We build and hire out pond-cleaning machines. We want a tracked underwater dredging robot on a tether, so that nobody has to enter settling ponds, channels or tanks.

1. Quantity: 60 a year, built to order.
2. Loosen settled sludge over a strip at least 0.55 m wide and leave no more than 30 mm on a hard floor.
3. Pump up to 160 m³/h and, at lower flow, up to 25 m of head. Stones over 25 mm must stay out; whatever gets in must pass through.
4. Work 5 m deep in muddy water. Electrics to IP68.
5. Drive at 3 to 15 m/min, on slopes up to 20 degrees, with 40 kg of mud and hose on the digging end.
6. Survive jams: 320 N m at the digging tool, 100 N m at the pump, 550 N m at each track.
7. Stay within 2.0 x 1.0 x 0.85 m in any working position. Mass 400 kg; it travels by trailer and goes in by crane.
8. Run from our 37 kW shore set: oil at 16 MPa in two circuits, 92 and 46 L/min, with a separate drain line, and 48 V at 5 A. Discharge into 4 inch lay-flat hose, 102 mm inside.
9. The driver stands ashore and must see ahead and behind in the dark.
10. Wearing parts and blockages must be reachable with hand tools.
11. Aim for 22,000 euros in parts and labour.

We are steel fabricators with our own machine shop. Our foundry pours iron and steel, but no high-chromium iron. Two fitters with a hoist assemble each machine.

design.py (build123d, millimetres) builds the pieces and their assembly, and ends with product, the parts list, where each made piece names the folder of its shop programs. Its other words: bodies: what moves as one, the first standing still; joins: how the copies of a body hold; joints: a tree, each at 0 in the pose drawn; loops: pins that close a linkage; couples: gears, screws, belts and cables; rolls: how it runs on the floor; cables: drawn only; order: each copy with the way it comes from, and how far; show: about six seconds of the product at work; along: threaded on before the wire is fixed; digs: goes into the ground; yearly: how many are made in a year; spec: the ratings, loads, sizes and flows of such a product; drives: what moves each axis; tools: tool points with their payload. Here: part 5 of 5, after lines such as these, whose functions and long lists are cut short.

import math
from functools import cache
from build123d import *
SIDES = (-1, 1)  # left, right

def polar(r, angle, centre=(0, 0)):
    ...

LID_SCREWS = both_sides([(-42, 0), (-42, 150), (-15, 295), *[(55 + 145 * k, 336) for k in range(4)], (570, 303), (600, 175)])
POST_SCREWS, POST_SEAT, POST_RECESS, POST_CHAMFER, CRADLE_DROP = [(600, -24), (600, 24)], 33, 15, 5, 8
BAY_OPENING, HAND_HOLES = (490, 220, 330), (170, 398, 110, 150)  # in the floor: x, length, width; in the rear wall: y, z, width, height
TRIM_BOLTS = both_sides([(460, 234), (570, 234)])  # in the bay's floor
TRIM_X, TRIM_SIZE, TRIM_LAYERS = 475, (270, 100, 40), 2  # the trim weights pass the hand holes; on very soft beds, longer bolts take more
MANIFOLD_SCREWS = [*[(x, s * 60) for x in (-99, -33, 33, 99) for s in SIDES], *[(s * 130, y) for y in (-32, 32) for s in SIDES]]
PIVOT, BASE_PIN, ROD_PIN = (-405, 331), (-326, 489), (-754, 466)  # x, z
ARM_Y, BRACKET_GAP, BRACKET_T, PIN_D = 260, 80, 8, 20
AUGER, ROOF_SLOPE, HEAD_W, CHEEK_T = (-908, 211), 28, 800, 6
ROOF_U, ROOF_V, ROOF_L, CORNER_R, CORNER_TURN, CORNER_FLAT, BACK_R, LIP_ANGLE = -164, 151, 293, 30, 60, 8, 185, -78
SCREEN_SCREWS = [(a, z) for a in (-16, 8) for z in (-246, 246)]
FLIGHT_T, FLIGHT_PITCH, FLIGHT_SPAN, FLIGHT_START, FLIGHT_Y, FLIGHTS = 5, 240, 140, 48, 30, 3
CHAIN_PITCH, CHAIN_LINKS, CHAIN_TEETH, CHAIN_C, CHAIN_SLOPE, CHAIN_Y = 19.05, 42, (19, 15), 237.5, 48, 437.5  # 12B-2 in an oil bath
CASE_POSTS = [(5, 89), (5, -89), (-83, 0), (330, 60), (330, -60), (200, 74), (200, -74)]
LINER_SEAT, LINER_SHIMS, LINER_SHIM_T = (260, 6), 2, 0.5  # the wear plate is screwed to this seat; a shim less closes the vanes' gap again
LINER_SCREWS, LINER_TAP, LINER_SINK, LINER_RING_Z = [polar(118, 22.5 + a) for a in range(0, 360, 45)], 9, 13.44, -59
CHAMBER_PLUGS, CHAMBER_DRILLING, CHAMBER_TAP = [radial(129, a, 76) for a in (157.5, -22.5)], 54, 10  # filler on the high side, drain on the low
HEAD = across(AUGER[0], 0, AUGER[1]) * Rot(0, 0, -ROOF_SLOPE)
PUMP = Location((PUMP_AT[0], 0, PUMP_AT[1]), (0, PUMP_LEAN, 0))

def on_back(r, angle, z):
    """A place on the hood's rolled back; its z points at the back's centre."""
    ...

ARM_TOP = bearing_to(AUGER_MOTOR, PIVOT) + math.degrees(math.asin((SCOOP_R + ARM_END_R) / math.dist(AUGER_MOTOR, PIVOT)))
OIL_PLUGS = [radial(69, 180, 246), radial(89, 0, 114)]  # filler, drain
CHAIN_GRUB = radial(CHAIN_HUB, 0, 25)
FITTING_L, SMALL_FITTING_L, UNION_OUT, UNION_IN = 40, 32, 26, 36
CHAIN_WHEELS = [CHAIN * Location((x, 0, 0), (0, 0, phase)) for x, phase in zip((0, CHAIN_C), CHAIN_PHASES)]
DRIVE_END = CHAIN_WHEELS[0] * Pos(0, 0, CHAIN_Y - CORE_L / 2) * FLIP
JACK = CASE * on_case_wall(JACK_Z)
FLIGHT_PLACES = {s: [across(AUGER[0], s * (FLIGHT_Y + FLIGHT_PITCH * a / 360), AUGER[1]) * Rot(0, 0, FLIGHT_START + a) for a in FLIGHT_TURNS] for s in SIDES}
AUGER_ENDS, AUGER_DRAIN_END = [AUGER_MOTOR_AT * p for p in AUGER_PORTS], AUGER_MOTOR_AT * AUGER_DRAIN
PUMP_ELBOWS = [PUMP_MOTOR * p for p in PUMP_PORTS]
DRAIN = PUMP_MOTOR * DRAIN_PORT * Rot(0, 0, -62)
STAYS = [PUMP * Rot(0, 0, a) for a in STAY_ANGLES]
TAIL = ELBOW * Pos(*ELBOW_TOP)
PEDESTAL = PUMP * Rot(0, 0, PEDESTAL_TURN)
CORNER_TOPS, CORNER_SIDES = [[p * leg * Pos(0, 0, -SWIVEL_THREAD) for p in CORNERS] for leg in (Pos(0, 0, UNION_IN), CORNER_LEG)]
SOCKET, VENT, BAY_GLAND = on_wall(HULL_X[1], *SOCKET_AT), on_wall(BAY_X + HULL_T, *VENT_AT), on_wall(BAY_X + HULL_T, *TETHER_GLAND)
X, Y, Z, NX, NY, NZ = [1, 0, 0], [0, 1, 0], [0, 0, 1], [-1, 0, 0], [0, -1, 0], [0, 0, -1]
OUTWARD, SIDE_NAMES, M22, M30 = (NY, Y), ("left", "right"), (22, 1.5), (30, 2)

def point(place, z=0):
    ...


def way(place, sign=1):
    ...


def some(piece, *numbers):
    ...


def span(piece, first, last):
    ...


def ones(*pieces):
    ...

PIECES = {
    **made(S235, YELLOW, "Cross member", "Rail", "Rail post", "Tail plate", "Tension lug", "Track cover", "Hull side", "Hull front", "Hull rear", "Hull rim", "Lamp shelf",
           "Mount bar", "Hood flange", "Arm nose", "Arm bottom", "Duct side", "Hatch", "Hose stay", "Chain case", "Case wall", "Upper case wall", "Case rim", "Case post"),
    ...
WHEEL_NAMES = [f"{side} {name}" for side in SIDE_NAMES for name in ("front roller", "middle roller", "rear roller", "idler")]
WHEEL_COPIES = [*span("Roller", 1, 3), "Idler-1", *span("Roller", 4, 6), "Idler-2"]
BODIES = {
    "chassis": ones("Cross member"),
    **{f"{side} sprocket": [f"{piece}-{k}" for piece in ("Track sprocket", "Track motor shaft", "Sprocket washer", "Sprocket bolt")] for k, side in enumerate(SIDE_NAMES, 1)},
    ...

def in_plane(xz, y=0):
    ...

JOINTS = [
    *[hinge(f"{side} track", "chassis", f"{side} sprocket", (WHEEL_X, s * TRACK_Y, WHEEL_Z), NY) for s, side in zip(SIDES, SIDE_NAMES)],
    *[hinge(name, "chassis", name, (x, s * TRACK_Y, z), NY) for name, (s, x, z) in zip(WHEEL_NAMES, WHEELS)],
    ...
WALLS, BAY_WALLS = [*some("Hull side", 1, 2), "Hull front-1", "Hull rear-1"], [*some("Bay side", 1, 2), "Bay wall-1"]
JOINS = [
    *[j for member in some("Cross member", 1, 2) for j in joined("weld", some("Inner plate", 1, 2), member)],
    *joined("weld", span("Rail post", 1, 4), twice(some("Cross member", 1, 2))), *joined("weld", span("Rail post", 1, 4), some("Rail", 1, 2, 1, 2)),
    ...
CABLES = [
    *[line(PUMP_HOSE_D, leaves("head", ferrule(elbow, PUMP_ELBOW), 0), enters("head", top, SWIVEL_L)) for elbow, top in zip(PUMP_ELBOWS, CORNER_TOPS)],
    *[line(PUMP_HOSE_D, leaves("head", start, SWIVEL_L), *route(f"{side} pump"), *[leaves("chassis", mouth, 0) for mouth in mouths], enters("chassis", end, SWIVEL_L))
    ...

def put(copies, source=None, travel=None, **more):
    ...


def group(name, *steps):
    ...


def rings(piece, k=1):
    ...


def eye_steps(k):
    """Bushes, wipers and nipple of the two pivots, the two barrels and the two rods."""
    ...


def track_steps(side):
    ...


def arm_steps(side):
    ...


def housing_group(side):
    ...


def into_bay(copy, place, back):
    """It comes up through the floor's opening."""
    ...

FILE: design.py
def through_hand_hole(copies, s):
    """From the rear, then sideways and down over the trim bolts' holes."""
    return put(copies, path=[[0, 0, 50], [0, s * (HAND_HOLES[0] - TRIM_BOLTS[0][1]), 0], [320, 0, 0]])


PUMP_UP, PUMP_DOWN, PUMP_BACK, OUTLET_WAY = way(PUMP), way(PUMP, -1), way(PUMP * Rot(0, 90, 0)), way(PUMP * Rot(0, -90, 0))
MOUTH, CLEAR_OF_MOTOR = in_plane(polar(1, 185 - ROOF_SLOPE)), in_plane(polar(120, CHAIN_SLOPE))
ORDER = [
    put(some("Cross member", 1, 2)), put([*span("Rail post", 1, 4), "Clamp base-1"], Z, 50), put(some("Rail", 1, 2), Z, 50),
    *[step for k, out in enumerate(OUTWARD, 1) for step in (put(f"Inner plate-{k}", out, 30), put([*span("Frame spacer", 3 * k - 2, 3 * k), *some("Frame post", 2 * k - 1, 2 * k)], out, 30), put(f"Tension lug-{k + 1}", OUTWARD[2 - k], 40))],
    put("Hull floor-1", Z, 30), put("Tail plate-1", X, 40), put(some("Mount bar", 1, 2), Z, 30), put(WALLS[:2], Z, 30), put(WALLS[2:], Z, 220), put(BAY_WALLS[:2], Z, 220), put("Bay wall-1", Z, 220),
    group("rim", put("Hull rim-1"), put("Bay roof-1", NZ, 20)), put("@rim", Z, 30), put(span("Tow lug", 1, 3), X, 30),
    put(span("Bracket", 1, 4), NX, 30), put(some("Lamp shelf", 1, 2), Z, 70), *[put(f"Front eye-{k}", out, 30) for k, out in enumerate(OUTWARD, 1)],
    *track_steps(0), *track_steps(1), put(span("Port elbow", 9, 12), Z, 20), put("Hose clamp-1", Z, 30), put("Hose clamp bolt-1", Z, 50),
    *[through_hand_hole(f"Trim weight-{TRIM_LAYERS * k + n}", s) for k, s in enumerate(SIDES) for n in range(1, TRIM_LAYERS + 1)],
    put(span("Trim bolt", 1, 4), NZ, 120), through_hand_hole(some("Trim nut", 1, 2), 1), through_hand_hole(some("Trim nut", 3, 4), -1),
    put(some("Cable gland", 1, 2), NX, 40), put(some("Gland nut", 1, 2), path=[[110, 0, 0], [0, 0, 220]]),
    put("Tether socket-1", X, 70), into_bay("Brass bulkhead nut-1", SOCKET, -70), put([*span("Bulkhead union", 1, 3), *some("Pump union", 1, 2)], X, 50),
    put([*span("Bulkhead nut", 1, 3), *some("Pump union nut", 1, 2)], NX, 40), put([*some("Swivel end", 1, 2), "Drain branch-1", *some("Pump swivel end", 1, 2)], NX, 20),
    group("valve block", put("Manifold-1"), put(some("Gallery plug", 1, 2), Y, 30), put(some("Gallery plug", 3, 4), NY, 30), put(span("Drilling plug", 1, 4), NX, 30), put(span("Drilling plug", 5, 12), X, 30), put(span("Port extension", 1, 5), NZ, 30)),
    put("Manifold gasket-1", Z, 230), put("@valve block", Z, 260), put(span("Manifold screw", 1, len(MANIFOLD_SCREWS)), NZ, 30),
    put([*some("Port elbow", 1, 3, 5, 7), "Lift tee-1"], NZ, 30), put([*some("Port elbow", 2, 4, 6, 8), "Lift tee-2"], NZ, 30),
    put(["Relief valve-1", *span("Counterbalance valve", 1, 3)], Z, 130), put(span("Proportional valve", 1, 4), Z, 90),
    put(span("Valve screw", 1, 16), Z, 100),
    group("electrics", put("Tray-1"), put([*span("Standoff", 1, 6), *ones("Converter", "Video encoder", "Leak probe")], Z, 30), put(span("Unit screw", 1, 5), Z, 40), put("Driver board-1", Z, 30), put(span("Board screw", 1, 6), Z, 20)),
    put("@electrics", Z, 220), put(span("Tray screw", 1, 4), Z, 210),
    *[into_bay(copy, place, 100) for copy, place in zip(ones("Tether gland", "Vent valve"), (BAY_GLAND, VENT))], put(["Tether gland nut-1", "Stainless bulkhead nut-1"], path=[[-40, 0, 0], [0, 0, 220]]),

    group("screw", put("Auger tube-1"), put("Idle stub-1", NY, 60), put("Drive stub-1", Y, 60),
          *[put(f"{hand} flight-{k}", way(place * Rot(0, 90, 0)), 150) for hand, s in zip(("Left", "Right"), SIDES) for k, place in enumerate(FLIGHT_PLACES[s], 1)],
          *[step for side in (0, 1) for step in (put(f"Auger sleeve-{side + 1}", OUTWARD[side], 130), housing_group(side), put(f"@{SIDE_NAMES[side]} housing", OUTWARD[side], 130))], put("Shaft circlip-3", NY, 80)),
    group("bearing frame", put("Casing cover-1"), put("Pump lip seal-1", PUMP_UP, 70), put("Face seal seat-1", PUMP_DOWN, 30), put("Casing O-ring-1", PUMP_DOWN, 30),
          *[put(f"Chamber plug-{k}", way(PUMP * place), 15) for k, place in enumerate(CHAMBER_PLUGS, 1)],
          group("rotor", put("Pump shaft-1"), put(rings("Thrust bearing"), PUMP_DOWN, 170), put("Shaft circlip-1", PUMP_DOWN, 140)),
          put("@rotor", PUMP_UP, 180), put("Bore circlip-3", PUMP_UP, 140), put(rings("Top bearing"), PUMP_UP, 60), put("Shaft circlip-2", PUMP_UP, 40),
          put("Face seal head-1", PUMP_DOWN, 100), put(ones("Key", "Short key"), PUMP_BACK, 30),
          put("Impeller-1", PUMP_DOWN, 80), put("Impeller washer-1", PUMP_DOWN, 50), put("Lock nut-1", PUMP_DOWN, 50), put("Coupling-1", PUMP_UP, 50), put("Coupling grub screw-1", PUMP_BACK, 15)),
    group("casing", put("Volute-1"), group("liner", put("Wear plate-1"), *[put(f"Wear shim-{k}", PUMP_UP, 30) for k in range(LINER_SHIMS, 0, -1)], put("Casing O-ring-2", PUMP_UP, 20)),
          put("@liner", PUMP_DOWN, 40), put(span("Wear plate screw", 1, len(LINER_SCREWS)), PUMP_DOWN, 20), put("Outlet gasket-1", OUTLET_WAY, 20), put("Outlet elbow-1", OUTLET_WAY, 20), put(span("Elbow screw", 1, 4), OUTLET_WAY, 30),
          group("tail", put("Hose tail-1"), put("Tail O-ring-1", PUMP_DOWN, 20)), put("@tail", PUMP_UP, 30), put("Tail clamp-1", PUMP_UP, 70), put(span("Clamp bolt", 1, 4), PUMP_UP, 40)),
    group("head", put("Hood-1"), put("Hood flange-1", NY, 30), put("Hood flange-2", Y, 30),
          *[put(f"Screen nut-{k}", way(HEAD * on_back(BACK_R, a, z), -1), 20) for k, (a, z) in enumerate(SCREEN_SCREWS, 1)],
          group("duct", put("Pump deck-1"), put(span("Deck nut", 1, 3), PUMP_DOWN, 20), group("duct floor", put("Duct floor-1"), put(span("Hatch nut", 1, 4), Z, 20)), put("@duct floor", PUMP_DOWN, 30),
                put("Duct side-1", NY, 20), put("Duct side-2", Y, 20)), put("@duct", X, 100), *arm_steps(0), *arm_steps(1), put("Hatch gasket-1", NZ, 20), put("Hatch-1", NZ, 20), put(span("Hatch screw", 1, 4), NZ, 25),
          *eye_steps(0), *eye_steps(1),
          put("Screen-1", MOUTH, 60), *[put(f"Screen screw-{k}", way(HEAD * on_back(BACK_R, a, z)), 20) for k, (a, z) in enumerate(SCREEN_SCREWS, 1)],
          put("Cheek-1", NY, 30), put(span("Cheek bolt", 1, 7), NY, 30), put("@screw", MOUTH, 400), put(span("Cheek bolt", 13, 16), NY, 30),
          put("Drive cheek-1", Y, 70), put(span("Bonded seal", 3, 8), Y, 20), put(span("Sealed bolt", 1, 6), Y, 30), put(span("Cheek bolt", 8, 12), Y, 30),
          group("auger drive", put(["Auger motor-1", "Auger motor shaft-1"]), put("Auger motor O-ring-1", Y, 60)), put("@auger drive", path=[[0, -50, 0], in_plane(polar(160, ARM_TOP + 3)), [0, 0, 250]]),
          put(some("Bonded seal", 1, 2), Y, 20), put(some("Auger motor bolt", 1, 2), Y, 50), put(some("Auger motor nut", 1, 2), path=[[0, -20, 0], CLEAR_OF_MOTOR]),
          put("Stub spacer-1", Y, 90), *[put(f"Auger key-{k}", way(DRIVE_END * Rot(0, turn, 0)), 10) for k, turn in enumerate((90, -90), 1)], put(ones("Auger sprocket", "Motor sprocket"), Y, 60), put("Shaft circlip-4", Y, 20),
          *[put(f"Chain grub screw-{k}", way(wheel * CHAIN_GRUB), 25) for k, wheel in enumerate(CHAIN_WHEELS, 1)],
          put("Chain-1", in_place="wound"),  # the chain is closed with its connecting link
          group("case", put("Chain case-1"), group("upper wall", put("Upper case wall-1"), put("Tension bar-1", way(JACK, -1), 20)), put("@upper wall", NY, 20), put("Case wall-1", NY, 70),
                put([*span("Case post", 1, len(CASE_POSTS)), *some("Case nut", 1, 2)], NY, 70), put("Case rim-1", NY, 20),
                put("Case gasket-1", NY, 20), put(some("Case plug", 1, 2), Y, 20), put("Sealing nut-1", way(JACK), 20), put("Chain screw-1", way(JACK), 50), put("Chain shoe-1", way(JACK, -1), 20), put("Shoe pin-1", NY, 50)), put("@case", Y, 80),
          put(span("Case screw", 1, 3), path=[[0, -60, 0], [-300, 0, 0]]), put(span("Case screw", 4, 6), path=[[0, -25, 0], [0, 0, 200]]), put("Case screw-7", path=[[0, -25, 0], [200, 0, 0]]),
          *[put(f"Hose end-{k}", way(port), 30) for k, port in enumerate(AUGER_ENDS, 1)], put("Small hose end-1", way(AUGER_DRAIN_END), 30),
          put("@casing", PUMP_UP, 300), put(span("Foot screw", 1, 3), PUMP_UP, 110), put("@bearing frame", PUMP_UP, 200), put("Pedestal O-ring-1", PUMP_UP, 220), put("Pedestal-1", PUMP_UP, 220), put(span("Casing screw", 1, 4), PUMP_UP, 40),
          *[step for k, side in enumerate(SIDE_NAMES, 1) for step in (
              group(f"{side} stay", put(f"Hose stay-{k}"), put(f"Bulkhead elbow-{k}", path=[[(UNION_IN + 0.5) * v for v in PUMP_DOWN], [100 * v for v in way(STAYS[k - 1] * Rot(0, 90, 0))]]), put(f"Pump union nut-{k + 2}", PUMP_UP, 40)),
              put(f"@{side} stay", PUMP_UP, 250))], put(span("Stay screw", 1, 4), PUMP_UP, 280),
          put(some("Pump swivel end", 3, 4), PUMP_UP, 20), *[put(f"Pump swivel end-{k}", way(place), 20) for k, place in enumerate(CORNER_SIDES, 5)],
          *[put(f"Oil plug-{k}", way(PEDESTAL * place), 20) for k, place in enumerate(OIL_PLUGS, 1)], put("Motor O-ring-1", PUMP_UP, 20), put(["Pump motor-1", "Pump motor shaft-1"], PUMP_UP, 60), put(span("Pump motor screw", 1, 4), PUMP_UP, 230),
          *[put(f"Hose elbow-{k}", way(place), 30) for k, place in enumerate(PUMP_ELBOWS, 1)], put("Drain elbow-1", way(DRAIN), 30)),
    put("@head", NX, 400),
    *[step for k, out in enumerate(OUTWARD, 1) for inward in [OUTWARD[2 - k]] for step in (
        put(some("Shim pack", 2 * k - 1, 2 * k), Z, 250), put(f"Bracket pin-{k}", out, 120), put(f"Shim pack-{k + 12}", inward, 15), put(f"Pin washer-{k}", inward, 15), put(f"Pin circlip-{k}", inward, 15),
        group(f"{SIDE_NAMES[k - 1]} cylinder", put([f"Cylinder barrel-{k}", f"Cylinder rod-{k}"]), *eye_steps(k + 1), *eye_steps(k + 3)),
        put(f"@{SIDE_NAMES[k - 1]} cylinder", Z, 100), put(some("Cylinder elbow", 2 * k - 1, 2 * k), inward, 20), put(some("Shim pack", 2 * k + 3, 2 * k + 4, 2 * k + 7, 2 * k + 8), Z, 60),
        put(f"Bracket pin-{k + 2}", out, 120), put(f"Rod pin-{k}", path=[[0, 83 * out[1], 0], [0, 0, 100]]),
        put(some("Shim pack", k + 14, k + 16), inward, 15), put(some("Pin washer", k + 2, k + 4), inward, 15), put(some("Pin circlip", k + 2, k + 4), inward, 15))],
    put([*some("Left lamp arm", 1, 2), *some("Right lamp arm", 1, 2)], Z, 60), put(span("Arm screw", 1, 8), Z, 140), *[put(ones(pod, f"{pod} glass"), Z, 80) for pod in ("Lamp", "Front camera")], put(some("Lamp screw", 1, 3), NY, 20), put(some("Lamp screw", 2, 4), Y, 20),
    put("Lid gasket-1", Z, 20), put(span("Lid spacer", 1, len(LID_SCREWS + POST_SCREWS)), Z, 20), put("Lid-1", Z, 20), put([*span("Lid screw", 1, len(LID_SCREWS)), "Cable gland-3"], Z, 30), put("Camera post-1", Z, 20), put(some("Post screw", 1, 2), Z, 120),
    put(ones("Camera", "Camera glass"), Z, 70), put("Camera screw-1", NY, 30), put("Camera screw-2", Y, 30),
]

product = {
    "name": "Tracked underwater dredging robot",
    "yearly": 60,
    "pieces": PIECES,
    "bodies": BODIES,
    "joins": JOINS,
    "joints": JOINTS,
    "loops": [{"between": [f"{side} rod", "head"], "at": in_plane(ROD_PIN, s * ARM_Y), "axis": Y} for s, side in zip(SIDES, SIDE_NAMES)],
    "couples": [
        *[{"follows": name, "drive": f"{SIDE_NAMES[k // 4]} track", "between": [wheel, f"Track sprocket-{k // 4 + 1}"], "belt": f"Track-{k // 4 + 1}"} for k, (name, wheel) in enumerate(zip(WHEEL_NAMES, WHEEL_COPIES))],
        {"follows": "auger motor", "drive": "auger", "between": ones("Motor sprocket", "Auger sprocket"), "belt": "Chain-1"},
    ],
    "rolls": {"along": NX, "wheels": [[f"{side} track", f"Track sprocket-{k}"] for k, side in enumerate(SIDE_NAMES, 1)]},
    "drives": [  # the brakes are the counterbalance valves
        *[{"joint": f"{side} track", "by": [f"Track motor-{k}", f"Track motor shaft-{k}"], "rated": 450, "peak": 540, "speed": 120, "brake": True} for k, side in enumerate(SIDE_NAMES, 1)],
        {"joint": "lift", "by": ones("Cylinder barrel", "Cylinder rod"), "rated": 3250, "peak": 3550, "speed": 8, "brake": True},  # both cylinders pull together, 12 kN each; one is named
        {"joint": "auger", "by": ones("Auger motor", "Auger motor shaft"), "rated": 240, "peak": 310, "speed": 1200},
        {"joint": "impeller", "by": ones("Pump motor", "Pump motor shaft"), "rated": 85, "peak": 100, "speed": 11700},
    ],
    "tools": [{"on": "Hood-1", "at": in_plane(AUGER), "payload_kg": 40}],  # mud on the head, slurry and hose
    "digs": [*ones("Cheek", "Drive cheek"), *span("Left flight", 1, FLIGHTS), *span("Right flight", 1, FLIGHTS)],
    "cables": CABLES,
    "order": ORDER,
    "show": [
        {"move": {"lift": 25}, "seconds": 1.2}, {"light": True, "move": {"roll": 200}, "seconds": 1}, {"move": {"lift": -6, "auger": 360, "impeller": 720}, "seconds": 1.4},
        {"move": {"roll": 600, "auger": 1800, "impeller": 3600}, "seconds": 2.4, "steady": True}, {"move": {"lift": 0, "auger": 2160, "impeller": 4320}, "seconds": 0.8},
    ],
    "spec": {
        "grams": 400000,
        "volts": 48, "watts": 240, "ip": 68,
        "flows": [{"of": "water", "bar": 2.5, "in": point(HEAD * on_back(BACK_R + 20, 3, 0)), "out": point(TAIL, 45), "bore": 38}],
        "loads": [{"joint": "auger", "newton_metres": 320}, {"joint": "impeller", "newton_metres": 100}, {"joint": "left track", "newton_metres": 550}, {"in": "Volute-1", "bar": 2.5}],
    },
}
